We rent camera aircraft to film crews, who bring their own cameras and fly from small, rough sites. We want a heavy-lift octocopter with a three-axis stabilised camera gimbal, ready to hire out.

1. Carry a cinema camera of up to 5.4 kg on the gimbal, about 145 mm wide, 145 mm high and 250 mm long with its lens. It mounts by a 3/8-16 and a 1/4-20 tripod thread (ISO 1222), 25 mm apart along the middle of its base.
2. Hover for at least 7 minutes with that camera, with a fifth of the charge left. With a 3 kg camera, hover should take about 2 kW. Our chargers serve six-cell, 22.2 V packs.
3. Full thrust of at least 1.5 times the weight with the heaviest camera. It must stay up if one rotor stops.
4. At most 15 kg ready to fly with a 3 kg camera, and at most 1.8 m across the turning propellers.
5. Pan without end, roll at least 40 degrees each way, tilt from straight down to at least 40 degrees up, all at 150 degrees a second. The picture should need no steadying afterwards.
6. It flies from our stand, whose forks lift it by two 15 mm rods. These run fore and aft, 176 mm apart between centres, and are open from below for at least 50 mm near the middle. They must come out by hand.
7. The gimbal comes off for transport with hand keys and no leads to unplug. A motor can be changed on site.
8. The pilot gets a forward picture of his own, satellite position hold, flight data on the ground and a low-battery warning.
9. Dry weather, dusty ground.
10. 200 a year. This is a premium product: performance comes before price, but we do watch cost.

The maker is a machine shop that also moulds plastics. It cannot lay up composites, and will pay for at most four moulds.

The designer's answer:

## What 5.4 kg does to the weight

My budget is 12 kg with a 3.15 kg camera. Summed piece by piece, with aluminium plates and wire, the estimate rises to 13.4 kg, so I size for that. The heaviest camera makes it 13.4 − 3.15 + 5.4 = 15.65 kg, or 154 N.

- **Thrust:** at least 1.5 × 154 = 231 N, or 29 N a rotor. I choose motors and propellers for 32 N.
- **Gimbal:** the camera counts at 2 g, 106 N on its mount.
- **Hung mass:** about 9 kg under the hub with the heaviest camera.

## Choices that settle the layout

| Question | Chosen | Rejected, and why |
|---|---|---|
| Rotors | Eight in a flat ring | Four coaxial pairs of the same propellers need a quarter to two fifths more power: 8.4 minutes falls to 6.7 or 6.0. Larger propellers would win that back, but answer the controls more slowly |
| Gimbal drives | Direct | Geared servos: 0.2° of backlash on a 65° picture 4,000 pixels wide is a 12-pixel jump |
| Roll axis | Through the camera, drive behind it | Axis 100 mm above the camera: 53 N × 0.1 m × sin 45° = 3.7 N m to hold, against 0.9 rated |
| Gimbal mount | Hung on silicone rings | A rigid mount passes on the rotors' shake |
| Gimbal power | Its own battery and receiver | Wires across the pan joint would end its travel or need slip rings |

## Eight rotors inside 1.8 m

The motors stand on a 600 mm radius, so neighbours are 2 × 600 × sin 22.5° = 459 mm apart. Propellers of 16 inches (406 mm) leave 53 mm between tips and make the aircraft 1,606 mm across. On this ring, 18-inch ones would leave 2 mm.

Ideal hover power is T^1.5 / √(2ρA), with 1.04 m² of disc. At 13.4 kg that is 945 W, or 2.0 kW from the packs if 47% becomes lift. At 15.65 kg it is 2.5 kW, or 114 A. Two 10 Ah packs, used to 80%, last 16 / 114 h = 8.4 minutes.

Each motor gives 0.45 N m rated and 0.7 N m at peak. If 32 N takes the peak, hover at 19.2 N takes 0.42 N m.

## Booms, hub and motor pods

The booms are 25 × 23 mm carbon tubes. Full thrust bends one at its outer clamp: 32 N × 489 mm / 435 mm³ = 36 MPa.

Two 2 mm aluminium plates, 30 mm apart, hold 16 split clamps with 32 through screws. The clamp halves stay 0.5 mm apart, so the screws squeeze the tube. Each pod's lower half is also bonded to its boom, so it stays put when the nylon creeps. The upper half is only screwed on.

The packs sit over the side booms, 168 mm from the centre. This leaves the hub's top to the boards and its underside to the gimbal.

## Hanging the gimbal, and catching it

Four isolators hold 24 rings, each carrying 9 × 9.81 / 24 = 3.7 N. The rings should sag about 0.6 mm, which puts the bounce near 20 Hz. Hover speed, by estimate 4,600 rpm, is 77 Hz.

Four posts pass through the mounting plate without touching it. If the rings tear, washers under the posts catch the plate after 2.8 mm. On the stand, the hub settles 2.3 mm onto the posts' collars.

The stand rods ride in saddles on this plate, and its waist leaves them open from below for 58 mm. One lever screw locks each rod.

## Three axes, one motor

All three drives use the same frameless motor: 0.9 N m rated at 0.9 A, 1.5 N m peak, without a reducer.

| Axis | What it must do | What it has |
|---|---|---|
| Tilt | Turn the camera, 5.4 × (0.25² + 0.145²) / 12 = 0.038 kg m², and the cradle, about 0.01 | Reaches 150°/s in about 0.14 s at rated torque |
| Pan | Turn the whole gimbal, about 0.12 kg m² by estimate | Reaches 150°/s in about 0.35 s |
| Roll | Hold what imbalance is left in 7.35 kg, and turn it | 0.9 N m / 72 N = 12 mm of offset; balanced, it reaches 150°/s in under 0.8 s, even if all of it stood 190 mm out |

Balance comes from four slides: the camera on its dovetail, the uprights in their shoes, the rod clamps sideways, and the arm head on the pan tube.

The roll bearings carry the worst moment, about 24 N m at 2 g. With their centres 23 mm apart, the front one takes 24 / 0.023 + 144 = 1.2 kN, about half the static rating of a 6804. At the tilt drive's 11 mm it would take 2.3 kN, the whole rating. Pan and roll therefore get a longer housing. Tilt can stay short, because an idler carries the cradle's far side.

The pan tube sees 26.4 N m at the arm head: 26,400 / 435 = 61 MPa, against a yield of about 275 for 6061-T6.

A hardened dowel in a groove stops roll at 45° each way, and tilt at 90° down and 45° up. Pan has no stop.

## Three moulds, and the rest from stock

| Pieces | Material | Process and what it asks |
|---|---|---|
| Clamp halves (52 each aircraft), carrier tops and bottoms (8 each) | PA6-GF30 | Injection moulding, at 10,400 and twice 1,600 a year; draft, and no undercuts |
| Hub, cage and arm plates | Aluminium 6061-T6, 2 to 4 mm | Routed; rounded inside corners |
| Mounting plate | Aluminium 7075-T6, 3 mm | Routed |
| Motor plates, trays, deck, isolator plates | Phenolic laminate, 2 to 3 mm | Routed; light loads only |
| Drive shafts; housings and bells | 7075-T6; 6061-T6 | Turned from billet, then drilled or milled |
| Arm head, yoke corners, shoes, uprights | 6061-T6 | Milled |
| Pan, yoke and stand tubes | 6061-T6 | Sawn from drawn tube |
| Covers, mast, sensor case | PA12 | Powder printing; too few for a mould |

Booms and cradle rods are bought as carbon tube. Motors, speed controllers, propellers, packs, bearings, radios and the pilot's camera are also bought.

## Wires that may twist, and one joint without any

Two 14 AWG supply wires and a throttle pair run inside each boom to a ring-shaped power board. The packs feed it in parallel through 8 AWG leads. Cables for the tilt drive and the inertial sensor pass through the roll shaft's 14 mm bore and the yoke tubes.

## Building and servicing it

1. Assemble the hub loosely on its screws, slide in the finished booms with glue at the clamps, set the motors level, and tighten before it sets.
2. Fit the catch posts, then the isolators with the mounting plate.
3. Add the boards, the top tray and the battery trays.
4. Build the gimbal apart, hang it, close its lanyard, fit the camera and balance it.
5. Strap on the packs and fit the propellers. Plug the packs in last, so that no propeller is fitted to a live motor.

The gimbal hangs by a spigot with one cross bolt and one set screw. If both work loose, a lanyard catches it: a loop of 6 mm HMPE webbing through the spigot's neck and over the mounting plate, with a buckle that opens by hand. Steel rope of 2 mm would be too stiff for the tight bends. The loop pulls tight after about 7 mm, while the 18 mm spigot is still in its socket; the catch has to be tested with the heaviest camera, and the webbing for chafe on the metal's edges. A motor comes off with its plate: four screws and a plug.

## Check against the brief

| Need | Verdict |
|---|---|
| 5.4 kg camera, tripod threads | Threads met; room met, with 222 mm between uprights, only if the camera balances within about 110 mm of its back. One that balances at mid-length swings its corner √(125² + 72.5²) = 145 mm out, and the roll hub is 135 mm behind the tilt axis. The yoke must get deeper, unless the renters' cameras all balance further back, which they have yet to tell us; strength at 2 g to be tested |
| 7 minutes; about 2 kW | 8.4 minutes and 2.0 kW calculated; to be tested |
| Six-cell, 22.2 V chargers | Met by the flight packs; missed by the gimbal's, with four cells and 14.8 V. It must become a six-cell pack, with the gimbal's board and motors checked for 22.2 V, unless the hire firm, whose chargers they are, agrees to a second kind; it is still to be asked |
| 1.5 times the weight | 256 / 154 = 1.66 if each motor gives 32 N; to be tested |
| One rotor stopped | The seven left can balance 154 N, level and without yaw, with about 27 N at most from any of them. That takes 27 / 32 × 0.7 = 0.6 N m, past the rated 0.45, so it must land soon. How long the motors bear this has to be worked out, and they must grow if a landing takes longer; to be tested |
| 15 kg | 12 kg budget, 13.4 kg at worst; to be weighed |
| 1.8 m | Met: 1,606 mm |
| Axis travel | Met as drawn: endless; 45° each way; 90° down to 45° up. If the cradle is slid down more than 10 mm for balance, its sensor case meets the yoke's rear tube just before 90°, a miss that stays open: the case must move from under its rod clamp before release |
| 150°/s, steady picture | Torque suffices; to be tested |
| Stand rods | Met: 15 mm, 176 mm apart, 58 mm open, hand levers |
| Gimbal off, motor change | Met: one bolt, one set screw and a buckle, with no leads; four screws and a plug for a motor |
| Pilot's picture, position hold, flight data, warning | Fitted; to be tested in flight |
| Dry, dusty sites | A cover on the pan encoder, but no seals; to be tested |
| At most four moulds | Met: three |
| Cost | Not costed |

These weak spots remain:

- The flight supply has no fuse or cut-out, since a main one would drop the aircraft. Each boom's supply must get its own fuse at the power board, so that a short costs one rotor instead of starting a fire; it must be tested to hold at peak torque. This need is missed: the fuse's rating, which must carry 650 W / 22.2 V = 29 A, and its room on the board have to be worked out.
- The gimbal has no brakes, so the camera swings freely when power is off. Straps from cradle to yoke and from yoke to arm must hold both tilt and roll during fitting, so that it can't trap fingers. This need is missed too: a strap only pulls, and the yoke's tubes all lie behind the tilt axis. Where straps can hold both ways, clear of the cables, has to be worked out.
- Each motor is levelled by hand. In clamps that hold by friction alone, creeping nylon could let a boom turn in flight, so each is also bonded into its clamps, and its motor levelled before the glue sets; the bond has to be tested in twist.
- On the navigation board, a compass stands only 23 mm above the power board. Calibration can't follow the changing current, and a false heading could fly the aircraft into people. The aircraft therefore steers by a compass in the satellite receiver, on its mast 97 mm above the power board, and the navigation board's own is switched off. The upper one is calibrated in place, and its heading has to be checked there from idle to full thrust.
- Aluminium plates and wire put the estimate 1.4 kg over the budget.

The model below still lacks the fuses and the straps, and its sensor case has yet to move. Its yoke and gimbal pack must change too, unless the answers still awaited spare them. All of these hold up its release.

design.py (build123d, millimetres) builds the pieces and their assembly, and ends with product, the parts list, where each made piece names the folder of its shop programs. Part 1 of 4:

FILE: design.py
"""Heavy-lift flat octocopter with a three-axis brushless gimbal and a cinema camera."""
import math
from contextlib import contextmanager

from build123d import *


# ---------------------------------------------------------------- sizes
# Heights count from the plane of the booms; the nose points to -y.
BOOM_HEIGHT = 439.9
PAN_POSE, TILT_POSE = -22, 12
ROLL_RANGE, TILT_RANGE = (-45, 45), (-45, 90)  # from level; tilt is positive downward
PROP_POSES = [-10, -15, 90, 10, 15, 0, 15, -12]


def polar(radius, angle):
    return radius * math.cos(math.radians(angle)), radius * math.sin(math.radians(angle))


def circle_of(radius, count, start=0):
    return [polar(radius, start + 360 * k / count) for k in range(count)]


def corners(x, y):
    return [(x, y), (-x, y), (-x, -y), (x, -y)]


def swung(points, *angles):
    """The points, turned about the origin by each of the angles."""
    return [polar(math.hypot(x, y), math.degrees(math.atan2(y, x)) + a) for a in angles for x, y in points]


def both_x(half):
    """The points and their mirror images in x, in order round an outline."""
    return half + [(-x, y) for x, y in reversed(half) if x]


def both_y(half):
    return half + [(x, -y) for x, y in reversed(half) if y]


# Fasteners
PITCH = {2.5: 0.45, 3: 0.5, 4: 0.7}
M25_FREE, M3_CLOSE, M3_FREE, M4_FREE = 2.7, 3.2, 3.4, 4.5
M25_SINK, M3_SINK, M4_SINK, M3_CONE = 4.8, 6, 7.5, 6.8  # counterbores, countersink
POST_THREAD, SET_SCREW_L = 7, 8
PRESS_NUT_HOLE, PRESS_NUT_H = 4.2, 1.5
INSERT_HOLE, PIN_DRAFT = 4, 0.6
WASHER_T = 0.6  # the collar screws' spring washer, pressed flat
WINDOW_R = 2  # inside corners of routed plates

# Tubes and clamps
TUBE_D, TUBE_WALL = 25, 1
CLAMP_SCREW, CLAMP_H, CLAMP_GAP = 15.5, 15, 0.25  # from the tube's axis
CLAMP_RING = both_x([(4.1, 0), (4.1, 12.9), (3.9, 13.9), (2, 14.8)])
CLAMP_BORE = both_x([(4.1, 0), (4.1, 12.9), (3.7, TUBE_D / 2)])
CLAMP_HOLES = [(0, CLAMP_SCREW), (0, -CLAMP_SCREW)]

# Hub
BOOM_ANGLES = [45 * k for k in range(8)]
BAY_ANGLES = [a + 22.5 for a in BOOM_ANGLES]
HUB_T, HUB_EDGE, HUB_TOP_EDGE, HUB_OPENING = 2, 111, 112, 45  # the press nuts stand 5 from the top plate's edge
HUB_FACE = CLAMP_H + HUB_T
HUB_CLAMPS = (49, 107)
HUB_SCREWS = swung([(r, y) for r in HUB_CLAMPS for _, y in CLAMP_HOLES], *BOOM_ANGLES)
HUB_WINDOW = both_y([(53.5, 11.5), (104, 11.5)])
BOOM_ROOT, BOOM_L, MOTOR_R = 45, 525, 600

# Motor carrier, about the motor's axis
CARRIER_PLAN = both_y([(-31, 11), (-23.5, 24), (-10, 27), (14, 27), (33, 22)])
CARRIER_WALL, CARRIER_TOP_H, CARRIER_BOTTOM_H, DRAFT = 2, 10, 4.5, 1.5
CARRIER_SCREWS = both_y([(-19.5, 19.5), (28.5, 18)])
COLLAR = [(-69, 0), (-69, 13), (-68.6, 14.8), (-66.1, 14.8), (-65.5, 15.5), (-56.5, 15.5), (-55.9, 14.8), (-44.1, 14.8), (-43.5, 15.5), (-28, 15.5), (-26.5, 14), (-26, 0)]
COLLAR_BORE = [(-69, 0), (-69, 13), (-68.5, TUBE_D / 2), (-30, TUBE_D / 2), (-29.9, 10.5), (-28.6, 10), (-28.2, 0)]
COLLAR_SCREWS = both_y([(-61, 16), (-39, 16)])
COLLAR_TOP_LUG, COLLAR_BOTTOM_LUG, CARRIER_BOSS, COLLAR_SQUEEZE = 9.4, 8.2, 8.4, 0.08
COLLAR_BOND = 0.05  # the lower half is primed and bonded to the boom, so that the pod stays put when the nylon creeps
LEAD_NOTCH_X, LEAD_NOTCH_W = 3, 22
MOTOR_PLATE_T = 2.5
MOTOR_SEAT = CARRIER_TOP_H + MOTOR_PLATE_T
MOTOR_SCREWS = circle_of(12.5, 4, 45)  # four M3 on the usual 25 mm circle
MOTOR_D, MOTOR_H, MOTOR_SHAFT = 47, 33.5, 4
MOTOR_BEARINGS = (2, 18)
ESC_SIZE, ESC_X, ESC_Y, ESC_LEADS = (36, 24, 10), 4, 4, 4.3
MOTOR_PLUG = (19, 8, 14, 8)  # MR60: across, thick, out of its socket, into it
ADAPTER_D, ADAPTER_H, ADAPTER_SINK = 18, 13, 7
ADAPTER_SCREWS = circle_of(5.4, 2, 90)
PROP_SCREWS = circle_of(6, 2)  # two M3 at 12 mm round a 4 mm pilot: the usual carbon propeller's hub
PROP_HUB_T, PROP_CAP_T, PROP_PILOT = 3.2, 2, 4.1
BLADE = [(7.8, 8, 2.4, 0), (13, 14, 2.6, 2), (24, 20, 2.8, 14), (45, 33, 3, 21), (70, 42, 3, 17), (100, 41, 2.6, 12), (135, 34, 2.2, 9), (170, 25, 1.6, 7), (194, 16, 1.2, 6), (203, 7, 0.8, 6)]  # radius, chord, thickness, angle

# Flight packs
PACK_SIZE, PACK_X = (80, 160, 67), 168
PACK_SOCKET = (0, 83, 28)  # on the rear end
PACK_PLUG = (26, 13, 24, 12)  # QS8-S: across, thick, out of its socket, into it
PACK_TRAY_T, PAD_T = 3, 6
PACK_CLAMPS = [(139, 0), (200, 0), (199, 45), (199, -45)]  # radius, boom
PACK_SCREWS = [p for r, a in PACK_CLAMPS for p in swung([(r, y) for _, y in CLAMP_HOLES], a)]
PACK_SEAT = CLAMP_H + PACK_TRAY_T + PAD_T
STRAP_Y, STRAP_W, STRAP_T = 45, 20, 1.2

# Electronics stack
BOARD_T, SPACER_H, RUBBER_H, DECK_SPACER_H = 1.6, 15, 8, 35
RING_INNER, RING_OUTER, RING_ROW = 57, 94, 87  # the small parts stand in a row near the outer edge
RING_HOLES = swung([(72, 21)], *BOOM_ANGLES)
RING_POWER, RING_SIGNAL, RING_LINK = (78, -3), (60.2, 9.5), (-19.5, -RING_ROW)  # sockets beside each boom, and for the flight board
RING_PACK_PADS, RING_PACK_HOLE = swung([(RING_ROW, -7), (RING_ROW, 7)], 0, 180), 4.8
RING_FEED_ANGLE, RING_FEED_HOLE = BAY_ANGLES[4], 3
RING_FEED_PADS = swung([(84, -3.6), (84, 3.6)], RING_FEED_ANGLE)
PACK_VOLTS, BOOM_AMPS, PHASE_AMPS = 22.2, 16, 19  # amps for each motor at its rated torque
DECK_HOLES = RING_HOLES[::2]
RING_Z = HUB_FACE + SPACER_H
FLIGHT_BOARD, FLIGHT_HOLES = 54, corners(22.5, 22.5)  # the usual 45 mm square
FLIGHT_Z = HUB_FACE + RUBBER_H + SPACER_H
NAV_Z = FLIGHT_Z + BOARD_T + SPACER_H
DECK_Z, DECK_T, DECK_R = RING_Z + BOARD_T + DECK_SPACER_H, 2.5, 83
POST_H, POST_COLLAR_H, TRAY_T = 62, 8, 2
POST_HOLES = corners(*swung([(HUB_CLAMPS[1], -CLAMP_SCREW)], 45)[0])
TRAY_Z = HUB_FACE + PRESS_NUT_H + POST_H + POST_COLLAR_H
MAST_H, MAST_BORE, MAST_FOOT = 40, 9, 5
MAST_SCREWS = circle_of(11.5, 3, 90)
RECEIVER_SIZE, RECEIVER_AT, RECEIVER_TURN = (50, 28, 12), (44, -51), 37
MODEM_SIZE, MODEM_AT = (26, 40, 9), (40, 52)

# Isolators, along their bay
ISOLATOR_ANGLES = [67.5, 112.5, 247.5, 292.5]
ISOLATOR_UPPER, ISOLATOR_LOWER = [(58.5, 0), (108, 0)], [(66.5, 0), (99.5, 0)]
ISOLATOR_SLOTS, ISOLATOR_T, ISOLATOR_GAP = (74, 83, 92), 2, 12
O_RING_CORD, BAR_W, BAR_ROUND = 3, 7.2, 1.5
ISOLATOR_FOOT = -HUB_FACE - 2 * ISOLATOR_T - ISOLATOR_GAP
STANDOFF_D, STANDOFF_H = 6, 12

# Mounting plate and what it carries
MOUNT_T = 3
MOUNT_TOP = ISOLATOR_FOOT - STANDOFF_H
MOUNT_Z = MOUNT_TOP - MOUNT_T
# Four posts reach from the hub through the plate without touching it: on the stand the hub settles on their collars, and their washers catch the gimbal if the rings tear
CATCH_HOLES = swung(ISOLATOR_UPPER[:1], *(a for a in BAY_ANGLES if a not in ISOLATOR_ANGLES))
CATCH_H, CATCH_COLLAR, CATCH_THREAD, BUMPER_BORE, BUMPER_HOLE = 35, 10.5, 8, 12, 15
CATCH_WASHER = (4.3, 20, 1.25)
ROD_D = 15  # the 15 mm camera rod standard
RAIL_X, RAIL_FRONT, RAIL_L = 88, -38, 142
SADDLE_YS, SADDLE_SCREW, SADDLE_W = (-28, 98), 15, 8
SADDLE_SOLE, SADDLE_EAR, SADDLE_SIDE = 11, 6, 19  # from the rail's axis
SADDLE_BORE, SADDLE_THREAD, LEVER_SCREW = ROD_D + 0.1, 6, 18
SADDLE_PLACES = both_x([(RAIL_X, y) for y in SADDLE_YS])
SADDLE_HOLES = [(x + s * SADDLE_SCREW, y) for x, y in SADDLE_PLACES for s in (1, -1)]
FRONT_ROD_D, FRONT_ROD_L, FRONT_ROD_Y, FRONT_ROD_DROP = 12, 130, -108, 2
BLOCK_W, BLOCK_NOSE, BLOCK_TOP, BLOCK_SCREWS, BLOCK_BORE = 14, 12, 9, (15, 23), FRONT_ROD_D + 0.1
BLOCK_HOLES = [(0, FRONT_ROD_Y + y) for y in BLOCK_SCREWS]
SENDER_SIZE, SENDER_AT, ANTENNA_AT = (23, 44, 10), (56, 80), (62, 91)
ANTENNA_FOOT, ANTENNA_SCREWS, ANTENNA_DROOP, ANTENNA_TURN = 2.4, both_y([(0, 8.5)]), 40, 15
ANTENNA_HOLES = [(ANTENNA_AT[0] + x, ANTENNA_AT[1] + y) for x, y in ANTENNA_SCREWS]
ANTENNA_SOCKET = (ANTENNA_AT[0] - SENDER_AT[0], ANTENNA_AT[1] - SENDER_AT[1])
SMB_D, SMB_L = 3.7, 6  # SMB push-on socket
PILOT_CAMERA_Y, PILOT_CAMERA_SIZE = -182, (29, 24, 23)
SOCKET_H, SOCKET_BORE, SOCKET_D, SOCKET_BOLT, SOCKET_SEAT, SOCKET_THREAD = 20, 25, 44, 13, 18, 8
SOCKET_SCREWS = circle_of(17.5, 4, 45)

# Gimbal drive, along its axis from the output face
OUTPUT_HOLES = corners(12, CLAMP_SCREW)
PILOT_D, PILOT_H = 21, 1.5
DISC_D, DISC_T, SHAFT_D, SHAFT_BORE = 66, 5, 20, 14
BELL_D, BELL_WEB, BELL_END, BELL_PILOT = 88, 7, 22.5, 26
ROTOR_D, ROTOR_Z, STATOR_BORE, STATOR_Z, STATOR_H = 85, 11.5, 48, 12.5, 8
BEARING_D, BEARING_W, BEARING_Z, BEARING_GAP = 32, 7, 9.5, 4
CHAMBER_Z = BEARING_Z + 2 * BEARING_W + BEARING_GAP
DRIVE_TAIL, TAIL_SEAT = 12, 48.1  # pan and roll carry a tilting moment: their rear bearing stands this much further back, in a spigot that centres the drive
PRELOAD = 0.08  # the spacer is ground shorter than the housing's shoulder by the bearings' end play and 0.01
NUT_D, NUT_FLATS, NUT_GRIP, NUT_H, NUT_PITCH = 27, 24, 1.6, 3.5, 0.75
HOUSING_D, HOUSING_NOSE, HOUSING_RIM, DRIVE_L, CHAMBER_D = 92, 9, 23, 34, 48
HOUSING_POCKETS = [(26, 43, 25), (32, 43, 31.5)]  # from radius, to radius, floor
INNER_CIRCLE, DOWEL_D, DOWEL_HOLE, GROOVE_W, GROOVE_DEPTH = 20, 5, 4.98, 5.5, 3.5
SEAT_TIGHT, SEAT_PLAY = 0.01, 0.02  # pressed bearing seats, and those that take retaining compound
BELL_SCREWS, DOWEL_AT = circle_of(INNER_CIRCLE, 3, 90), polar(INNER_CIRCLE, 270)
STOP_GROOVES = [[270 + a for a in ROLL_RANGE], [90 + a for a in TILT_RANGE]]
RETAINER_SCREWS, RETAINER_T, RETAINER_THREAD = circle_of(19.5, 3, 60), 2, 6
BACK_SCREWS, BACK_D, BACK_THREAD = circle_of(27.5, 4, 45), 63, 6.6
LEAD_SLOT_R, LEAD_SLOT = 25, (13, 7)
ENCODER_D, ENCODER_BORE, ENCODER_FLAT, ENCODER_T = 47, 29, 20, 1
ENCODER_CHIP, ENCODER_SOCKET = (17.2, 270), (18.6, 130)  # radius, angle
MAGNET_Z, MAGNET_BORE, MAGNET_D, MAGNET_H = CHAMBER_Z + NUT_H, 18, 28, 5

# Pan link; y runs back from the pan axis
PAN_FACE, CAGE_D, CAGE_T, CAGE_POST_D = -97, 106, 4, 5
PAN_TUBE_Z = PAN_FACE - CAGE_T - CLAMP_H
CAGE_FOOT = PAN_TUBE_Z - CLAMP_H - CAGE_T
CAGE_POSTS = circle_of(49.5, 6, 0)
PAN_CLAMPS, PAN_TUBE_FRONT, PAN_TUBE_L, CAGE_TAIL = (62, 122), 55, 162, 128
PAN_STOP = 152  # along the tube: a cross bolt ends the arm head's travel
PAN_CLAMP_HOLES = both_x([(CLAMP_SCREW, y) for y in PAN_CLAMPS])
NECK_H, NECK_FLANGE, NECK_D, NECK_SPIGOT = MOUNT_Z - SOCKET_H - PAN_FACE, 5, 33, 18
NECK_WINDOW, NECK_WINDOW_R, NECK_WINDOW_Z, NECK_BORE = (10, 18), 4.5, 17, 17
NECK_BOLT_Z, NECK_BOLT_HOLE = NECK_H + SOCKET_H - SOCKET_BOLT, 4.1
# The lanyard lies on the mounting plate, passes its windows and crosses the neck a little below the top of the neck's windows
LANYARD_W, LANYARD_PLAY = 6, 3
LANYARD = both_x([(22, PAN_FACE + NECK_WINDOW_Z + NECK_WINDOW[1] / 2 - LANYARD_PLAY - MOUNT_TOP), (30, -MOUNT_T), (30, 0)])  # its inside, from the plate's top
PAN_COVER_H, PAN_COVER_FLANGE, PAN_COVER_SCREWS = 15, 2, circle_of(29.5, 2)
ARM_Y, ARM_T = 164, 3
ARM_REAR_Y = ARM_Y + ARM_T + STANDOFF_H
ARM_BACK = ARM_REAR_Y + ARM_T
HEAD_L, HEAD_LUG, HEAD_CHIN, HEAD_SIDE, HEAD_SLIT = 30, 7, 16, 23, 1.5
HEAD_PINCH = [(19, 7), (19, 23)]  # across, along the tube
HEAD_SCREWS, HEAD_DOWELS = both_x([(4, -23)]), both_x([(11, -23)])
ROLL_Z = -313
ARM_HEAD_HOLES, ARM_HEAD_DOWELS = ([(x, PAN_TUBE_Z + z - ROLL_Z) for x, z in row] for row in (HEAD_SCREWS, HEAD_DOWELS))  # the arm's plates count from the roll axis
ARM_FOOT_DOWELS, ARM_DOWEL_D, ARM_DOWEL_TIGHT, ARM_DOWEL_FIT = both_x([(27.8, 9)]), 4, 3.98, 4.02  # dowels take the plates' shear at head and foot
ARM_STANDOFFS = both_x([(16, 107), (16, 60)])
ARM_FOOT, ARM_TOP = [(14, -29), (32, -14), (32, 14)], [(22, 110), (16, 168), (16, 180)]
CONTROLLER_SIZE, CONTROLLER_Z, CONTROLLER_HOLES = (60, 43), -35.5, both_x([(26, 10.5), (26, -17.5)])
CONTROLLER_POSTS, CONTROLLER_STANDOFF = [(x, CONTROLLER_Z + y) for x, y in CONTROLLER_HOLES], 8
CONTROLLER_SOCKETS, CONTROLLER_INLET = {"J2": 22, "J3": 11.3, "J4": 0.7, "J5": -12, "J6": -23.2}, -4.5
CONTROLLER_PORT = -7  # the set-up socket, on the side opposite the inlet
COVER_SIZE, COVER_Z, COVER_WALL, COVER_SCREWS = (66, 86, 19.5), -17, 1.6, both_x([(28.5, -3)])
GROMMET_BORE, GROMMET_HOLE = 4, 8  # on the roll axis
GIMBAL_PACK_SIZE, GIMBAL_PACK_Z, GIMBAL_STRAP_Z, GIMBAL_STRAP_X = (35, 82, 20), 67, 94, 26

# Yoke, about the roll axis
YOKE_AT = (-5, 12)  # from the pan axis, for balance; the yoke's sizes count from here
TILT_Y, YOKE_Y, YOKE_X = -52, 98, 167
# The tubes are bonded into hub and corners; short screws key them in length and against turning
TUBE_SOCKET, KEY_HOLE, CABLE_HOLE_D = TUBE_D + 0.2, 3.1, 14
ROLL_HUB_SIZE, ROLL_HUB_TUBE, ROLL_HUB_RIDGE, ROLL_HUB_KEYS = (36, 38, 30), 20, (23, 35), (-5, 5)
ROLL_FACE = YOKE_AT[1] + YOKE_Y + ROLL_HUB_TUBE
CORNER_W, CORNER_H, CORNER_LEG, CORNER_ROUND, CORNER_BENDS = 30, 32, 40, 12, (18, 7)
CORNER_SEAT, CORNER_KEYS, CORNER_BORE, CORNER_PAST = 16, (22, 34), 22, 4  # from where the tubes' axes cross
CORNER_SCREWS = swung([(k, 0) for k in CORNER_KEYS], 180, 270)
PLUG_SEAT, PLUG_FLANGE, PLUG_D, PLUG_L, PLUG_BORE = 14, 6, 36, 26, 16
PLUG_SCREWS, PLUG_SCREW_SEAT, PLUG_FLAT = corners(6.5, 13), 11, TUBE_D / 2 + 0.2
YOKE_TUBE_L, SIDE_TUBE_L = 2 * (YOKE_X - CORNER_SEAT), YOKE_Y - TILT_Y - PLUG_SEAT - PLUG_FLANGE - CORNER_SEAT
REAR_TUBE_KEYS = [x - YOKE_AT[0] for x in ROLL_HUB_KEYS] + [side * (YOKE_X - k) for side in (1, -1) for k in CORNER_KEYS]
SIDE_TUBE_KEYS = [SIDE_TUBE_L + CORNER_SEAT - k for k in CORNER_KEYS]
TILT_NECK_D, TILT_NECK_L, BARREL_D, BARREL_L, BARREL_BORE = 42, 38, 45, 33, 20

# Cradle, about the tilt axis
UPRIGHT_T, UPRIGHT_W, UPRIGHT_RAIL, UPRIGHT_XS = 11, 36, 4, (97, -136)
UPRIGHT_OUTLINE = both_x([(19, -123), (19, -115), (24.5, -110), (24.5, -100), (UPRIGHT_W / 2, -94), (UPRIGHT_W / 2, 35)])
UPRIGHT_SLOTS, UPRIGHT_EYE = [(-32, 32), (-68, -36)], (-75, 2.5)  # the eye: height, diameter
NUT_BAR, NUT_WAY, NUT_WAY_END = (6, 40, 3), (3.4, 8.7), -71  # the bar slides in a groove behind the front rail
UPRIGHT_SLOT_DEPTH, UPRIGHT_SLIT, SLIT_Y, PINCH_Z, PINCH_SEAT = 4.5, 1.5, 11, -118.5, 19
SHOE_T, SHOE_LIP, SHOE_H, SHOE_SCREWS, SHOE_BORE, SHOE_PLAY = 5, 3, 46, (17, -17), 19.2, 0.2  # a DIN 471 clip for 12 mm needs a bore of 19
SHOE_HOLES = (*SHOE_SCREWS, 0)  # a screw moves to the middle hole where its own lies over the bridge between the slots
TILT_FACE = UPRIGHT_XS[0] + UPRIGHT_T + SHOE_T
IDLER_FACE = UPRIGHT_XS[1] - SHOE_T
IDLER_D, IDLER_L, IDLER_SHAFT, IDLER_BEARING_W, IDLER_GAP = 46, 12.5, 12, 5, 0.5
NECK_TUBE, BARREL_TUBE = YOKE_X - TILT_FACE - DRIVE_L, YOKE_X + IDLER_FACE  # where the side tube meets each
ROD_Y, ROD_Z = 14, -106
ROD_L = UPRIGHT_XS[0] + UPRIGHT_T - UPRIGHT_XS[1] + 2
ROD_CLAMP_XS, ROD_CLAMP_SIZE, ROD_CLAMP_SINK = (-40, 28), (17, 60, 11), 4
ROD_CLAMP_SCREWS = corners(4.3, 25.5)
CAMERA_PLATE_T, CAMERA_PLATE_L, CAMERA_PLATE_Z = 5, 62, ROD_Z + ROD_CLAMP_SIZE[2]
CAMERA_PLATE_NUTS = [(c + x, y) for c in ROD_CLAMP_XS for x, y in ROD_CLAMP_SCREWS]
SLIDE_Z, SLIDE_H, SLIDE_ENDS, SLIDE_ROOF = CAMERA_PLATE_Z + CAMERA_PLATE_T, 18, (-68, 62), 5.5  # the tripod screws stand 4.5 proud: ISO 1222
SLIDE_TOP, SLIDE_FOOT, SLIDE_LAND, SLIDE_THREAD = 27, 6, 0.5, 7
SLIDE_POCKETS, SLIDE_STOPS = [(0, 43.5 - 22.5 * k) for k in range(5)], [(0, -61), (0, 57.5)]
DOVETAIL_W, DOVETAIL_ANGLE, DOVETAIL_H, DOVETAIL_SIDES = 38, 60, 7.5, (-29, 23)  # the sides count from the slide's middle
GIB_T, GIB_H, GIB_PLAY, GIB_SEAT, GIB_DIMPLE, GIB_SCREWS = 3.5, 7, 0.3, -19.2, 4.2, both_x([(21, 3.5)])
CAMERA_AT = (-3, 4)  # set for balance
SLIDE_FRONT_HOLES = both_x([(6.5, 10)])
CAMERA_SCREWS = [(20, 9.525, 1.5875), (45, 6.35, 1.27)]  # y, diameter, pitch: tripod threads 3/8-16 and 1/4-20
CAMERA_HOLES = [(y, math.ceil(d)) for y, d, _ in CAMERA_SCREWS]
CAMERA_W, CAMERA_H, CAMERA_FRONT, CAMERA_BACK, LENS_Z = 94, 144, -38, 85, 24
CAMERA_KNOBS, CAMERA_THREAD = [(61, 46), (61, -15)], 5.5
CAMERA_PACK, CAMERA_PACK_AT, CAMERA_SENDER = (76, 72, 22), (14, 14), (64, 56, 13)  # docked on the far side and on the back
SENSOR_CASE, SENSOR_X, SENSOR_BOARD, SENSOR_T, SENSOR_SEAT = (24, 26, 10), -36, (22, 22), 1, 2.6

# Turned outlines: (radius, height)
ADAPTER = [(PROP_PILOT / 2, 0), (8.7, 0), (ADAPTER_D / 2, 0.3), (ADAPTER_D / 2, ADAPTER_H - 0.3), (8.7, ADAPTER_H), (PROP_PILOT / 2, ADAPTER_H)]
PROP_CAP = [(PROP_PILOT / 2, 0), (9.5, 0), (9.5, PROP_CAP_T - 0.6), (8.9, PROP_CAP_T), (PROP_PILOT / 2, PROP_CAP_T)]
POST_COLLAR = [(M3_CLOSE / 2, 0), (3, 0), (3.8, 1.5), (3.8, POST_COLLAR_H), (M3_CLOSE / 2, POST_COLLAR_H)]
MAST = [(MAST_BORE / 2, 0), (16, 0), (16, MAST_FOOT), (8.5, MAST_FOOT), (6.5, MAST_FOOT + 2), (6.5, MAST_H - 12), (19, MAST_H - 2), (19, MAST_H), (15, MAST_H), (15, MAST_H - 2), (MAST_BORE / 2, MAST_H - 11)]
SOCKET = [(SOCKET_BORE / 2 + 0.8, 0), (18, 0), (SOCKET_D / 2, 2), (SOCKET_D / 2, SOCKET_H - 0.5), (21.5, SOCKET_H), (SOCKET_BORE / 2, SOCKET_H), (SOCKET_BORE / 2, 0.8)]
NECK = [(NECK_BORE / 2, -PILOT_H), (10.1, -PILOT_H), (PILOT_D / 2 - 0.02, -1.1), (PILOT_D / 2 - 0.02, 0), (24, 0), (24, NECK_FLANGE), (NECK_D / 2, NECK_FLANGE), (NECK_D / 2, NECK_H),
        (SOCKET_BORE / 2 - 0.02, NECK_H), (SOCKET_BORE / 2 - 0.02, NECK_H + NECK_SPIGOT - 1), (11.5, NECK_H + NECK_SPIGOT), (NECK_BORE / 2, NECK_H + NECK_SPIGOT)]
CATCH_POST = [(0, 0), (3.5, 0), (3.5, CATCH_COLLAR), (9.5, CATCH_COLLAR), (9.5, CATCH_COLLAR + 1.5), (4, CATCH_COLLAR + 3.5), (4, CATCH_H), (0, CATCH_H)]
SHAFT_NUT = [(SHAFT_D / 2, 0), (11.8, 0), (NUT_D / 2, 0.6), (NUT_D / 2, NUT_H), (SHAFT_D / 2, NUT_H)]  # it bears on the inner ring only
BELL = [(BELL_PILOT / 2, DISC_T + 0.3), (BELL_PILOT / 2 + 0.3, DISC_T), (41, DISC_T), (BELL_D / 2, 8), (BELL_D / 2, BELL_END), (ROTOR_D / 2 + 0.45, BELL_END), (ROTOR_D / 2 + 0.05, BELL_END - 0.4), (ROTOR_D / 2 + 0.05, ROTOR_Z),
        (41.5, ROTOR_Z), (41.5, 8.5), (40, BELL_WEB), (BELL_PILOT / 2, BELL_WEB)]
BACK_SPIGOT = [(22.5, -1), (23.6, -1), (CHAMBER_D / 2 - 0.03, -0.6), (CHAMBER_D / 2 - 0.03, 0), (BACK_D / 2, 0)]
TILT_NECK = BACK_SPIGOT + [(BACK_D / 2, 7), (24, 7), (TILT_NECK_D / 2, 17), (TILT_NECK_D / 2, TILT_NECK_L - 3), (18, TILT_NECK_L), (0, TILT_NECK_L), (0, TILT_NECK_L - 3),
                           (BARREL_BORE / 2, TILT_NECK_L - 3), (BARREL_BORE / 2, 9), (13, 6), (22.5, 5)]
TILT_NECK_FLANGE = 7
IDLER_HUB = [(PILOT_D / 2 + 0.3, 0), (IDLER_D / 2, 0), (IDLER_D / 2, IDLER_L - 1), (22, IDLER_L), (9.3, IDLER_L), (9.3, IDLER_L - 1), (PILOT_D / 2, IDLER_L - 1), (PILOT_D / 2, 0.3)]
BARREL_FACE = IDLER_L + IDLER_GAP
BARREL_END = BARREL_FACE + BARREL_L
BARREL = [(0, -1.5), (5.5, -1.5), ((IDLER_SHAFT + SEAT_TIGHT) / 2, -1), ((IDLER_SHAFT + SEAT_TIGHT) / 2, IDLER_L - 1), (7.2, IDLER_L - 1), (7.2, BARREL_FACE), (TILT_NECK_D / 2, BARREL_FACE), (TILT_NECK_D / 2, BARREL_END - 7),
          (BARREL_D / 2, BARREL_END - 5), (BARREL_D / 2, BARREL_END - 1), (21.5, BARREL_END), (18, BARREL_END), (18, BARREL_END - 5), (BARREL_BORE / 2, BARREL_END - 5), (BARREL_BORE / 2, BARREL_FACE + 4), (0, BARREL_FACE + 4)]
BARREL_GROOVE = (11.5, PILOT_H - 1.1, 1.1)  # DIN 471 for 12 mm
TUBE_PLUG = [(PLUG_BORE / 2 + 0.8, 0), (PLUG_D / 2, 0), (PLUG_D / 2, PLUG_FLANGE), (11.42, PLUG_FLANGE), (11.42, PLUG_L - 0.6), (10.8, PLUG_L), (10, PLUG_L), (10, 12), (PLUG_BORE / 2, 10), (PLUG_BORE / 2, 0.8)]


def shaft_outline(tail):
    seat, magnet, end = (SHAFT_D - SEAT_PLAY) / 2, MAGNET_Z + tail, MAGNET_Z + tail + MAGNET_H
    return [(PILOT_D / 2 + 0.3, 0), (DISC_D / 2 - 0.5, 0), (DISC_D / 2, 0.5), (DISC_D / 2, DISC_T), (BELL_PILOT / 2 - 0.02, DISC_T), (BELL_PILOT / 2 - 0.02, BELL_WEB), (11.5, BELL_WEB + 1.5), (11.5, BEARING_Z),
            (seat, BEARING_Z), (seat, magnet - 0.4), (9.6, magnet), (MAGNET_BORE / 2 - 0.03, magnet), (MAGNET_BORE / 2 - 0.03, end - 0.3), (8.7, end),
            (SHAFT_BORE / 2 + 0.5, end), (SHAFT_BORE / 2, end - 0.5), (SHAFT_BORE / 2, 2.5), (SHAFT_BORE / 2 + 0.5, 2), (PILOT_D / 2, 2), (PILOT_D / 2, 0.3)]


def thread_relief(tail):
    """Diameter, start and width of the groove behind the shaft's thread."""
    return 18.8, CHAMBER_Z + tail - 1.2, 1.5


def housing_outline(tail):
    seat, spigot, floor = (BEARING_D - SEAT_TIGHT) / 2, CHAMBER_D / 2, CHAMBER_Z + tail
    back = [(spigot, DRIVE_L), (spigot, floor - 0.5), (spigot - 0.5, floor)] if tail else [(spigot + 0.3, DRIVE_L), (spigot, DRIVE_L - 0.3), (spigot, floor)]
    return [(seat + 0.4, HOUSING_NOSE), (23.5, HOUSING_NOSE), (STATOR_BORE / 2 - 0.04, HOUSING_NOSE + 0.5), (STATOR_BORE / 2 - 0.04, STATOR_Z + STATOR_H), (26, STATOR_Z + STATOR_H), (26, HOUSING_RIM),
            (45.5, HOUSING_RIM), (HOUSING_D / 2, HOUSING_RIM + 0.5), (HOUSING_D / 2, DRIVE_L - 3), (43, DRIVE_L), *back, (seat + 0.4, floor), (seat, floor - 0.4),
            (seat, floor - BEARING_W), (14.5, floor - BEARING_W), (14.5, BEARING_Z + BEARING_W), (seat, BEARING_Z + BEARING_W), (seat, HOUSING_NOSE + 0.4)]


def spacer_outline(tail):
    length = BEARING_GAP + tail - PRELOAD
    return [(SHAFT_D / 2 + 0.05, 0), (11.8, 0), (11.8, length), (SHAFT_D / 2 + 0.05, length)]


def flank(z, out=0):
    """Half the width of the camera slide's dovetail at this height."""
    return DOVETAIL_W / 2 + out - z / math.tan(math.radians(DOVETAIL_ANGLE))


GIB = [(-flank(0), 0), (-flank(GIB_H), GIB_H), (-flank(GIB_H, GIB_T), GIB_H), (-flank(0, GIB_T), 0)]


# ---------------------------------------------------------------- features
def outline(points, radius=0):
    """A polygon with rounded corners."""
    area = sum(a[0] * b[1] - a[1] * b[0] for a, b in zip(points, points[1:] + points[:1]))
    with BuildSketch(mode=Mode.PRIVATE) as sketch:
        Polygon(*(points if area > 0 else points[::-1]), align=None)
        if radius:
            fillet(sketch.vertices(), radius)
    return sketch.sketch


def discs(points, d):
    with BuildSketch(mode=Mode.PRIVATE) as sketch:
        Circle(d / 2)
    return Sketch([Pos(*p) * sketch.face() for p in points])


def oblongs(points, width, height, radius=0):
    with BuildSketch(mode=Mode.PRIVATE) as sketch:
        with Locations(*points):
            RectangleRounded(width, height, radius) if radius else Rectangle(width, height)
    return sketch.sketch


def slots(points, length, width, angle=0):
    with BuildSketch(mode=Mode.PRIVATE) as sketch:
        with Locations(*points):
            SlotOverall(length, width, rotation=angle)
    return sketch.sketch


def spokes(inner, outer, width, count, radius=0, start=0):
    """Radial bars: teeth, coils, magnets, ribs and vents."""
    with BuildSketch(mode=Mode.PRIVATE) as sketch:
        with PolarLocations((inner + outer) / 2, count, start):
            RectangleRounded(outer - inner, width, radius) if radius else Rectangle(outer - inner, width)
    return sketch.sketch


def pattern(sketch, angles):
    return Sketch([Rot(0, 0, a) * sketch.face() for a in angles])


def pad(sketch, start, end, plane=Plane.XY, taper=0, mode=Mode.ADD):
    extrude(plane.offset(start) * sketch, abs(end - start), dir=plane.z_dir * math.copysign(1, end - start), taper=taper, mode=mode)


def pocket(sketch, start, end, plane=Plane.XY, taper=0):
    pad(sketch, start, end, plane, taper, Mode.SUBTRACT)


def holes(points, d, start, end, plane=Plane.XY):
    pocket(discs(points, d), start, end, plane)


def cored_holes(points, d, end):
    """Moulded by pins that taper from z = 0 to this size."""
    pocket(discs(points, d + 2 * end * math.tan(math.radians(PIN_DRAFT))), 0, end, taper=PIN_DRAFT)


def blind_threads(points, d, start, end, plane=Plane.XY):
    """Tapped from start to end, and drilled three pitches deeper."""
    holes(points, d, start, end, plane)
    holes(points, d - PITCH[d], end, end + math.copysign(3 * PITCH[d], end - start), plane)


def windows(outlines, thickness, radius=WINDOW_R):
    pocket(Sketch([outline(points, radius).face() for points in outlines]), 0, thickness)


def turned(profile, mode=Mode.ADD, plane=Plane.XY):
    revolve(plane * (Plane.XZ * outline(profile)), Axis(plane.origin, plane.z_dir), mode=mode)


def half_round(profile, mode=Mode.ADD):
    """The upper half of a body of revolution about x; the profile is (x, radius)."""
    revolve(outline(profile), Axis.X, 180, mode=mode)


def sleeve(bore, d, start, end, mode=Mode.ADD):
    turned([(bore / 2, start), (d / 2, start), (d / 2, end), (bore / 2, end)], mode)


def flipped_x(outlines):
    return outlines + [[(-x, y) for x, y in points] for points in outlines]


def flipped_y(outlines):
    return outlines + [[(x, -y) for x, y in points] for points in outlines]


CENTRE = [(0, 0)]
ACROSS_Y = Plane(origin=(0, 0, 0), x_dir=(1, 0, 0), z_dir=(0, -1, 0))  # sketch in x and z; depth runs to -y


# ---------------------------------------------------------------- hub and booms
def hub_lattice(flat, rim, bay_window):
    """What both hub plates share: a flat at each boom, a window under it, and one in each bay."""
    edge = [p for a in BOOM_ANGLES for p in swung([(flat, -18.5), (flat, 18.5)], a) + swung(rim, a + 22.5)]
    pad(outline(edge, 6), 0, HUB_T)
    windows([swung([(HUB_OPENING, -9.5), (HUB_OPENING, 9.5)], *BOOM_ANGLES)], HUB_T)
    pocket(pattern(outline(HUB_WINDOW, WINDOW_R), BOOM_ANGLES), 0, HUB_T)
    pocket(pattern(outline(bay_window, 2.5), BAY_ANGLES), 0, HUB_T)


def make_hub_bottom_plate():
    with BuildPart() as plate:
        hub_lattice(HUB_EDGE, rim=[(109, -12), (114, -4), (114, 4), (109, 12)], bay_window=both_y([(62.5, 3.7), (99.5, 19), (99.5, 9), (102, 0)]))
        holes(HUB_SCREWS, M3_CLOSE, 0, HUB_T)
        holes(swung(ISOLATOR_UPPER, *BAY_ANGLES), PRESS_NUT_HOLE, 0, HUB_T)
    return plate.part


def make_hub_top_plate():
    tab = [(47, -21), (47, -13), (38, -9), (35, 4), (27, 4), (30, -13)]  # reaches round the boom's mouth to the flight board
    with BuildPart() as plate:
        hub_lattice(HUB_TOP_EDGE, rim=[], bay_window=[(54, 0), (66, -5.1), (72, -3.2), (78, -4.6), (82, -11.8), (101.5, -19.8), (101.5, 19.8)])  # with a lobe for the ring's spacer
        pad(pattern(outline(tab, 3), BOOM_ANGLES[1::2]), 0, HUB_T)
        holes(HUB_SCREWS, PRESS_NUT_HOLE, 0, HUB_T)
        holes(RING_HOLES + FLIGHT_HOLES, M3_CLOSE, 0, HUB_T)
    return plate.part


def clamp_outside():
    with BuildPart(mode=Mode.PRIVATE) as body:
        pad(oblongs(CENTRE, 3, 2 * CLAMP_SCREW), 0, CLAMP_H - 1, taper=1)
        holes(both_x([(8.8, 16)]), 7.6, -2, 2, Plane.YZ)  # the web blends from the ring up into each post
        half_round(CLAMP_RING)
        pad(discs(CLAMP_HOLES, 7.4), 0, CLAMP_H, taper=1)
    return body.part


def make_clamp_half():
    with BuildPart() as clamp:
        add(clamp_outside())
        half_round(CLAMP_BORE, Mode.SUBTRACT)
        pocket(oblongs(CENTRE, 10, 40), 0, CLAMP_GAP)  # the halves never meet, so the screws squeeze the tube
        cored_holes(CLAMP_HOLES, M3_CLOSE, CLAMP_H)
    return clamp.part


def make_tube(d, length, cross_holes=()):
    with BuildPart() as tube:
        sleeve(d - 2 * TUBE_WALL, d, 0, length)
        for z in cross_holes:
            holes([(0, z)], KEY_HOLE, -d, d, ACROSS_Y)
    return tube.part


def make_boom():
    return make_tube(TUBE_D, BOOM_L)


def carrier_outside(height, lug):
    with BuildPart(mode=Mode.PRIVATE) as body:
        pad(outline(CARRIER_PLAN, 4.5), 0, height, taper=DRAFT)
        half_round(COLLAR)
        pad(discs(COLLAR_SCREWS, 7.6), 0, lug, taper=DRAFT)
    return body.part


def carrier_notch(side, height):
    """The motor's leads come in here."""
    with BuildPart(mode=Mode.PRIVATE) as notch:
        pad(oblongs([(LEAD_NOTCH_X, side * 26)], LEAD_NOTCH_W, 10), 0, height, taper=5)
    return notch.part


def carrier_shell(height, lug, notch, bond=0):
    add(carrier_outside(height, lug))
    with BuildSketch(mode=Mode.PRIVATE) as room:
        add(outline(CARRIER_PLAN))
        offset(amount=-CARRIER_WALL - 0.2, kind=Kind.INTERSECTION)
        add(discs(CARRIER_SCREWS, 9), mode=Mode.SUBTRACT)
    pocket(room.faces().sort_by(SortBy.AREA)[-1], 0, height - CARRIER_WALL, taper=DRAFT)
    half_round([(x, r + bond if r == TUBE_D / 2 else r) for x, r in COLLAR_BORE], Mode.SUBTRACT)
    pocket(oblongs(CENTRE, 150, 60), 0, CLAMP_GAP)  # the collar's halves never meet, so its screws squeeze the boom
    pad(discs(CARRIER_SCREWS, CARRIER_BOSS), COLLAR_SQUEEZE, CLAMP_GAP)  # the bosses meet once the collar is tight, and take the motor plate's screws
    add(carrier_notch(*notch), mode=Mode.SUBTRACT)


CARRIER_TOP = (CARRIER_TOP_H, COLLAR_TOP_LUG, (-1, 6.2))
CARRIER_BOTTOM = (CARRIER_BOTTOM_H, COLLAR_BOTTOM_LUG, (1, CARRIER_BOTTOM_H - CARRIER_WALL))


def make_carrier_top():
    with BuildPart() as shell:
        carrier_shell(*CARRIER_TOP)
        pocket(discs(CENTRE, 35), 0, CARRIER_TOP_H, taper=DRAFT)  # clears the motor's screws
        cored_holes(CARRIER_SCREWS, M3_CLOSE, CARRIER_TOP_H)
        cored_holes(COLLAR_SCREWS, M3_CLOSE, COLLAR_TOP_LUG)
    return shell.part


def make_carrier_bottom():
    with BuildPart() as shell:
        carrier_shell(*CARRIER_BOTTOM, COLLAR_BOND)
        pocket(slots(both_y([(ESC_X, 17), (ESC_X, 6), (ESC_X, 0)]), 26, 3), 0, CARRIER_BOTTOM_H, taper=DRAFT)  # cooling slots
        holes(CARRIER_SCREWS, INSERT_HOLE, 0, CARRIER_BOTTOM_H)
        holes(COLLAR_SCREWS, INSERT_HOLE, 0, COLLAR_BOTTOM_LUG)
    return shell.part


def make_motor_plate():
    with BuildPart() as plate:
        pad(outline(both_y([(-25, 17), (-22.8, 23.4), (-10, 26.3), (14, 26.3), (32.5, 21.5), (32.5, 13), (28, 7)]), 3), 0, MOTOR_PLATE_T)
        holes(CARRIER_SCREWS + MOTOR_SCREWS, M3_CLOSE, 0, MOTOR_PLATE_T)
        holes(CENTRE, 12, 0, MOTOR_PLATE_T)
    return plate.part


def make_propeller_adapter():
    with BuildPart() as adapter:
        turned(ADAPTER)
        holes(PROP_SCREWS, 3, 0, ADAPTER_H)
        holes(ADAPTER_SCREWS, M25_FREE, 0, ADAPTER_H)
        holes(ADAPTER_SCREWS, M25_SINK, ADAPTER_H - ADAPTER_SINK, ADAPTER_H)
    return adapter.part


def make_propeller_cap():
    with BuildPart() as cap:
        turned(PROP_CAP)
        holes(PROP_SCREWS, M3_CLOSE, 0, PROP_CAP_T)
    return cap.part


# ---------------------------------------------------------------- packs and stack
def make_battery_tray():
    inner, outer = PACK_X - PACK_SIZE[0] / 2, PACK_X + PACK_SIZE[0] / 2
    near, far = STRAP_Y - STRAP_W / 2 - 2, STRAP_Y + STRAP_W / 2 + 2  # notches keep the straps in place
    with BuildPart() as tray:
        pad(outline(both_y([(outer + 2, near - 4), (outer, near), (outer, far), (outer + 2, far + 4), (outer + 2, 80), (130, 160), (123, 153),
                            (inner - 2, far + 4), (inner, far), (inner, near), (inner - 2, near - 4)]), 3), 0, PACK_TRAY_T)
        windows([both_y([(148, 20), (191, 20)])] + flipped_y([[(137, 28), (191, 28), (137, 68)], [(200, 31), (200, 73), (144, 73)], [(135, 81), (196, 81), (156, 119), (134, 134)]]), PACK_TRAY_T, 3)
        holes(PACK_SCREWS, PRESS_NUT_HOLE, 0, PACK_TRAY_T)
    return tray.part


def make_battery_pad():
    with BuildPart() as foam:
        pad(oblongs([(PACK_X, 0)], PACK_SIZE[0] - 1, PACK_SIZE[1] - 4, 4), 0, PAD_T)
        holes(PACK_SCREWS[:4], 8, 0, PAD_T)
    return foam.part


def pillar(d, height):
    return [(0, 0), (d / 2, 0), (d / 2, height), (0, height)]


def tapped_post(d, height):
    with BuildPart() as post:
        turned(pillar(d, height))
        blind_threads(CENTRE, 3, 0, POST_THREAD)
        blind_threads(CENTRE, 3, height, height - POST_THREAD)
    return post.part


def make_tray_post():
    return tapped_post(STANDOFF_D, POST_H)


def make_post_collar():
    with BuildPart() as collar:
        turned(POST_COLLAR)
    return collar.part


def make_top_tray():
    with BuildPart() as tray:
        pad(outline(both_x([(45, -79), (92, -72), (92, -56), (80, -40), (80, 40), (92, 56), (92, 72), (45, 79)]), 5), 0, TRAY_T)
        pocket(slots([p for x in (26, 40, 54, 68) for p in corners(x, 48)], 40, 7, 90), 0, TRAY_T)
        pocket(slots(both_x([(x, 0) for x in (26, 40, 54, 68)]), 40, 7, 90), 0, TRAY_T)
        holes(POST_HOLES + MAST_SCREWS, M3_CLOSE, 0, TRAY_T)
        holes(CENTRE, MAST_BORE + 1, 0, TRAY_T)
    return tray.part


def make_wiring_deck():
    with BuildPart() as deck:
        pad(outline(circle_of(DECK_R, 8, BAY_ANGLES[0]), 6), 0, DECK_T)
        holes(CENTRE, 80, 0, DECK_T)
        windows([swung(both_y([(46, 13), (70, 16)]), a) for a in BOOM_ANGLES], DECK_T, 3)
        holes(DECK_HOLES, M3_CLOSE, 0, DECK_T)
    return deck.part


def make_receiver_mast():
    with BuildPart() as mast:
        turned(MAST)
        holes(MAST_SCREWS, INSERT_HOLE, 0, MAST_FOOT)
    return mast.part


def make_power_ring():
    across = 1 / math.cos(math.radians(BAY_ANGLES[0]))
    with BuildPart() as board:
        pad(outline(circle_of(RING_OUTER * across, 8, BAY_ANGLES[0])), 0, BOARD_T)
        windows([circle_of(RING_INNER * across, 8, BAY_ANGLES[0])], BOARD_T)
        holes(RING_HOLES, M3_CLOSE, 0, BOARD_T)
        holes(RING_PACK_PADS, RING_PACK_HOLE, 0, BOARD_T)
        holes(RING_FEED_PADS, RING_FEED_HOLE, 0, BOARD_T)
    return board.part


def make_flight_board():
    with BuildPart() as board:
        pad(oblongs(CENTRE, FLIGHT_BOARD, FLIGHT_BOARD, 4), 0, BOARD_T)
        holes(FLIGHT_HOLES, M3_CLOSE, 0, BOARD_T)
    return board.part


def make_navigation_board():
    return make_flight_board()


# ---------------------------------------------------------------- isolators and mounting plate
def isolator_plate(screws):
    (inner, _), (outer, _) = screws
    with BuildPart() as plate:
        pad(outline(both_y([(inner - 4, 3.5), (ISOLATOR_SLOTS[0] - 5, 11), (ISOLATOR_SLOTS[-1] + 5, 11), (outer + 4, 3.5)]), 3), 0, ISOLATOR_T)
        pocket(oblongs([(x, 0) for x in ISOLATOR_SLOTS], 2 * O_RING_CORD + 0.4, 16, 1.2), 0, ISOLATOR_T)
        holes(screws, M3_CLOSE, 0, ISOLATOR_T)
    return plate.part


def isolator_bar(screws):
    (inner, _), (outer, _) = screws
    with BuildPart() as bar:
        pad(slots([((inner + outer) / 2, 0)], outer - inner + 8, BAR_W), 0, ISOLATOR_T)
        fillet(bar.edges().group_by(Axis.Z)[-1], BAR_ROUND)  # the rings lie over these edges
        holes(screws, M3_CLOSE, 0, ISOLATOR_T)
    return bar.part


def make_isolator_top_plate():
    return isolator_plate(ISOLATOR_UPPER)


def make_isolator_bottom_plate():
    return isolator_plate(ISOLATOR_LOWER)


def make_isolator_top_bar():
    return isolator_bar(ISOLATOR_UPPER)


def make_isolator_bottom_bar():
    return isolator_bar(ISOLATOR_LOWER)


def make_standoff():
    with BuildPart() as standoff:
        turned(pillar(STANDOFF_D, STANDOFF_H))
        holes(CENTRE, 3, 0, STANDOFF_H)
    return standoff.part


def make_catch_post():
    with BuildPart() as post:
        turned(CATCH_POST)
        blind_threads(CENTRE, 4, 0, CATCH_THREAD)
        blind_threads(CENTRE, 4, CATCH_H, CATCH_H - CATCH_THREAD)
    return post.part

def make_mounting_plate():
    with BuildPart() as plate:
        pad(outline(both_x([(46, -98), (46, -80), (30, -58), (30, -37), (110, -37), (110, -20), (67, -8), (67, 40), (110, 62), (110, 105)]), 6), 0, MOUNT_T)
        windows([both_x([(17, -30), (17, -54)]), both_x([(17, 30), (17, 54)]), both_x([(16, -62), (24, -77)]), both_x([(16, 62), (29, 97)]),
                 [(-47, 62), (-66, 62), (-66, 97), (-47, 97)]] + flipped_x([[(73, 52), (103, 67), (103, 92), (73, 92)], [(30, -9), (57, -9), (57, 9), (30, 9)]]), MOUNT_T, 3)
        holes(swung(ISOLATOR_LOWER, *ISOLATOR_ANGLES) + SOCKET_SCREWS + SADDLE_HOLES + BLOCK_HOLES, M3_CLOSE, 0, MOUNT_T)
        holes(CATCH_HOLES, BUMPER_HOLE, 0, MOUNT_T)
        holes([ANTENNA_AT], 7, 0, MOUNT_T)
        holes(ANTENNA_HOLES, 3, 0, MOUNT_T)
    return plate.part


def make_stand_rail():
    return make_tube(ROD_D, RAIL_L)


def make_rail_saddle():
    """Drawn about the rail's axis, with a thread from the side for the lever that locks the rail."""
    with BuildPart() as saddle:
        pad(outline(both_x([(SADDLE_SIDE, -SADDLE_SOLE), (SADDLE_SIDE, SADDLE_EAR), (9, SADDLE_EAR), (4.5, 10)]), 2.2), 0, SADDLE_W)
        holes(CENTRE, SADDLE_BORE, 0, SADDLE_W)
        blind_threads(both_x([(SADDLE_SCREW, SADDLE_W / 2)]), 3, SADDLE_SOLE, SADDLE_SOLE - SADDLE_THREAD, ACROSS_Y)
        holes([(0, SADDLE_W / 2)], 4, 0, SADDLE_SIDE, Plane.YZ)
    return saddle.part


def make_front_rod():
    return make_tube(FRONT_ROD_D, FRONT_ROD_L)


def make_rod_block():
    with BuildPart() as block:
        pad(outline([(-BLOCK_NOSE, -BLOCK_TOP), (7.6, -BLOCK_TOP), (7.6, FRONT_ROD_DROP), (28, FRONT_ROD_DROP), (28, BLOCK_TOP), (-BLOCK_NOSE, BLOCK_TOP)], 2.2), 0, BLOCK_W)
        holes(CENTRE, BLOCK_BORE, 0, BLOCK_W)
        holes([(x, BLOCK_W / 2) for x in BLOCK_SCREWS], 3, -FRONT_ROD_DROP, -BLOCK_TOP, ACROSS_Y)
        holes([(0, BLOCK_W / 2)], 4, -BLOCK_NOSE, 0, Plane.YZ)
    return block.part


def make_neck_socket():
    bolt = [(0, SOCKET_H - SOCKET_BOLT)]
    with BuildPart() as socket:
        turned(SOCKET)
        blind_threads(SOCKET_SCREWS, 3, SOCKET_H, SOCKET_H - SOCKET_THREAD)
        holes(bolt, M4_FREE, 0, SOCKET_D / 2, ACROSS_Y)
        holes(bolt, M4_SINK, SOCKET_SEAT, SOCKET_D / 2, ACROSS_Y)
        holes(bolt, 4, 0, -SOCKET_D / 2, ACROSS_Y)
        holes(bolt, 4, 0, SOCKET_D / 2, Plane.YZ)  # a set screw takes up the bolt's play
    return socket.part


def make_neck():
    with BuildPart() as neck:
        turned(NECK)
        holes(OUTPUT_HOLES, M3_FREE, 0, NECK_FLANGE)
        for plane in (ACROSS_Y, Plane.YZ):
            pocket(oblongs([(0, NECK_WINDOW_Z)], *NECK_WINDOW, NECK_WINDOW_R), -NECK_D / 2, NECK_D / 2, plane)
        holes([(0, NECK_BOLT_Z)], NECK_BOLT_HOLE, -NECK_D / 2, NECK_D / 2, ACROSS_Y)
    return neck.part


# ---------------------------------------------------------------- gimbal drives: pan and roll are alike, tilt has no tail
def groove(d, start, width):
    sleeve(d, d + 2, start, start + width, Mode.SUBTRACT)


def make_drive_shaft(tail=DRIVE_TAIL):
    with BuildPart() as shaft:
        turned(shaft_outline(tail))
        groove(*thread_relief(tail))
        holes(OUTPUT_HOLES + BELL_SCREWS, 3, 0, DISC_T)
        holes([DOWEL_AT], DOWEL_HOLE, 0, DISC_T)
    return shaft.part


def make_tilt_shaft():
    return make_drive_shaft(0)


def make_shaft_nut():
    with BuildPart() as nut:
        turned(SHAFT_NUT)
        pocket(oblongs(both_x([(NUT_FLATS / 2 + 2, 0)]), 4, NUT_D), NUT_H - NUT_GRIP, NUT_H)
    return nut.part


def make_drive_bell():
    with BuildPart() as bell:
        turned(BELL)
        holes(OUTPUT_HOLES + BELL_SCREWS, M3_FREE, DISC_T, BELL_WEB)
        holes([DOWEL_AT], DOWEL_D + 0.1, DISC_T, BELL_WEB)
    return bell.part


def stop_groove(first, last):
    """The dowel meets the groove's ends at these angles."""
    spare = math.degrees((GROOVE_W - DOWEL_D) / 2 / INNER_CIRCLE)
    with BuildSketch(mode=Mode.PRIVATE) as way:
        with BuildLine(mode=Mode.PRIVATE):
            arc = CenterArc((0, 0), INNER_CIRCLE, first + spare, last - first - 2 * spare)
        SlotArc(arc, GROOVE_W)
    return way.sketch


def make_drive_housing(tail=DRIVE_TAIL):
    floor = HOUSING_POCKETS[0][2]
    with BuildPart() as housing:
        turned(housing_outline(tail))
        for inner, outer, depth in HOUSING_POCKETS:
            sleeve(2 * inner, 2 * outer, HOUSING_RIM, depth, Mode.SUBTRACT)
        for ends in STOP_GROOVES:
            pocket(stop_groove(*ends), HOUSING_NOSE, HOUSING_NOSE + GROOVE_DEPTH)
        pocket(slots([(LEAD_SLOT_R, 0)], *LEAD_SLOT), floor - 0.5, DRIVE_L + tail)
        blind_threads(BACK_SCREWS, 3, DRIVE_L, DRIVE_L - BACK_THREAD)
        blind_threads(RETAINER_SCREWS, 2.5, CHAMBER_Z + tail, CHAMBER_Z + tail - RETAINER_THREAD)
    return housing.part


def make_tilt_housing():
    return make_drive_housing(0)


def make_bearing_spacer(tail=DRIVE_TAIL):
    """Lies between the inner rings."""
    with BuildPart() as spacer:
        turned(spacer_outline(tail))
    return spacer.part


def make_tilt_bearing_spacer():
    return make_bearing_spacer(0)


def chamber_ring(bore, thickness):
    """A ring with a flat that lets the motor's leads pass."""
    with BuildPart() as ring:
        sleeve(bore, ENCODER_D, 0, thickness)
        pocket(outline(both_y([(ENCODER_FLAT, 20), (ENCODER_D, 20)])), 0, thickness)
        holes(RETAINER_SCREWS, M25_FREE, 0, thickness)
    return ring.part


def make_bearing_retainer():
    return chamber_ring(29, RETAINER_T)


def make_encoder_board():
    return chamber_ring(ENCODER_BORE, ENCODER_T)


# ---------------------------------------------------------------- pan link
def cage_blank():
    with BuildSketch(mode=Mode.PRIVATE) as blank:
        Circle(CAGE_D / 2)
        add(outline(both_x([(21, 0), (21, CAGE_TAIL)])))
        fillet([v for v in blank.vertices() if v.Y > 1], 5)
    pad(blank.sketch, 0, CAGE_T)
    holes(CAGE_POSTS, M3_CLOSE, 0, CAGE_T)


def make_cage_top_plate():
    with BuildPart() as plate:
        cage_blank()
        holes(CENTRE, DISC_D + 4, 0, CAGE_T)
        holes(PAN_CLAMP_HOLES, PRESS_NUT_HOLE, 0, CAGE_T)
    return plate.part


def make_cage_bottom_plate():
    with BuildPart() as plate:
        cage_blank()
        holes(CENTRE, TAIL_SEAT, 0, CAGE_T)
        windows([swung(both_y([(35, 10), (43, 14), (46, 0)]), a) for a in (30, 150, 210, 270, 330)], CAGE_T)
        windows([both_x([(10, 70), (10, 89)]), both_x([(10, 95), (10, 114)])], CAGE_T, 3)
        holes(PAN_CLAMP_HOLES + BACK_SCREWS, M3_CLOSE, 0, CAGE_T)
        holes(PAN_COVER_SCREWS, 3, 0, CAGE_T)
    return plate.part


def make_cage_post():
    return tapped_post(CAGE_POST_D, 2 * CLAMP_H)


def make_pan_cover():
    """Keeps dust off the encoder, and carries nothing: it clears the heads of the screws that hold the cage."""
    with BuildPart() as cover:
        turned([(24.4, 0), (33.5, 0), (33.5, PAN_COVER_FLANGE), (26, PAN_COVER_FLANGE), (26, PAN_COVER_H - 4), (22, PAN_COVER_H), (0, PAN_COVER_H),
                (0, PAN_COVER_H - 1.5), (21.3, PAN_COVER_H - 1.5), (24.4, PAN_COVER_H - 4.6)])
        pocket(spokes(23, 31, 6.5, 4, 2, 45), 0, 3.6)
        holes(swung(PAN_COVER_SCREWS, 90), M3_FREE, 0, PAN_COVER_FLANGE)
        pocket(oblongs([(0, 0)], 10, 23, 3), 20, 35, Plane.YZ)  # the cable's outlet is open to the rim
    return cover.part


def make_pan_tube():
    return make_tube(TUBE_D, PAN_TUBE_L, [PAN_STOP])
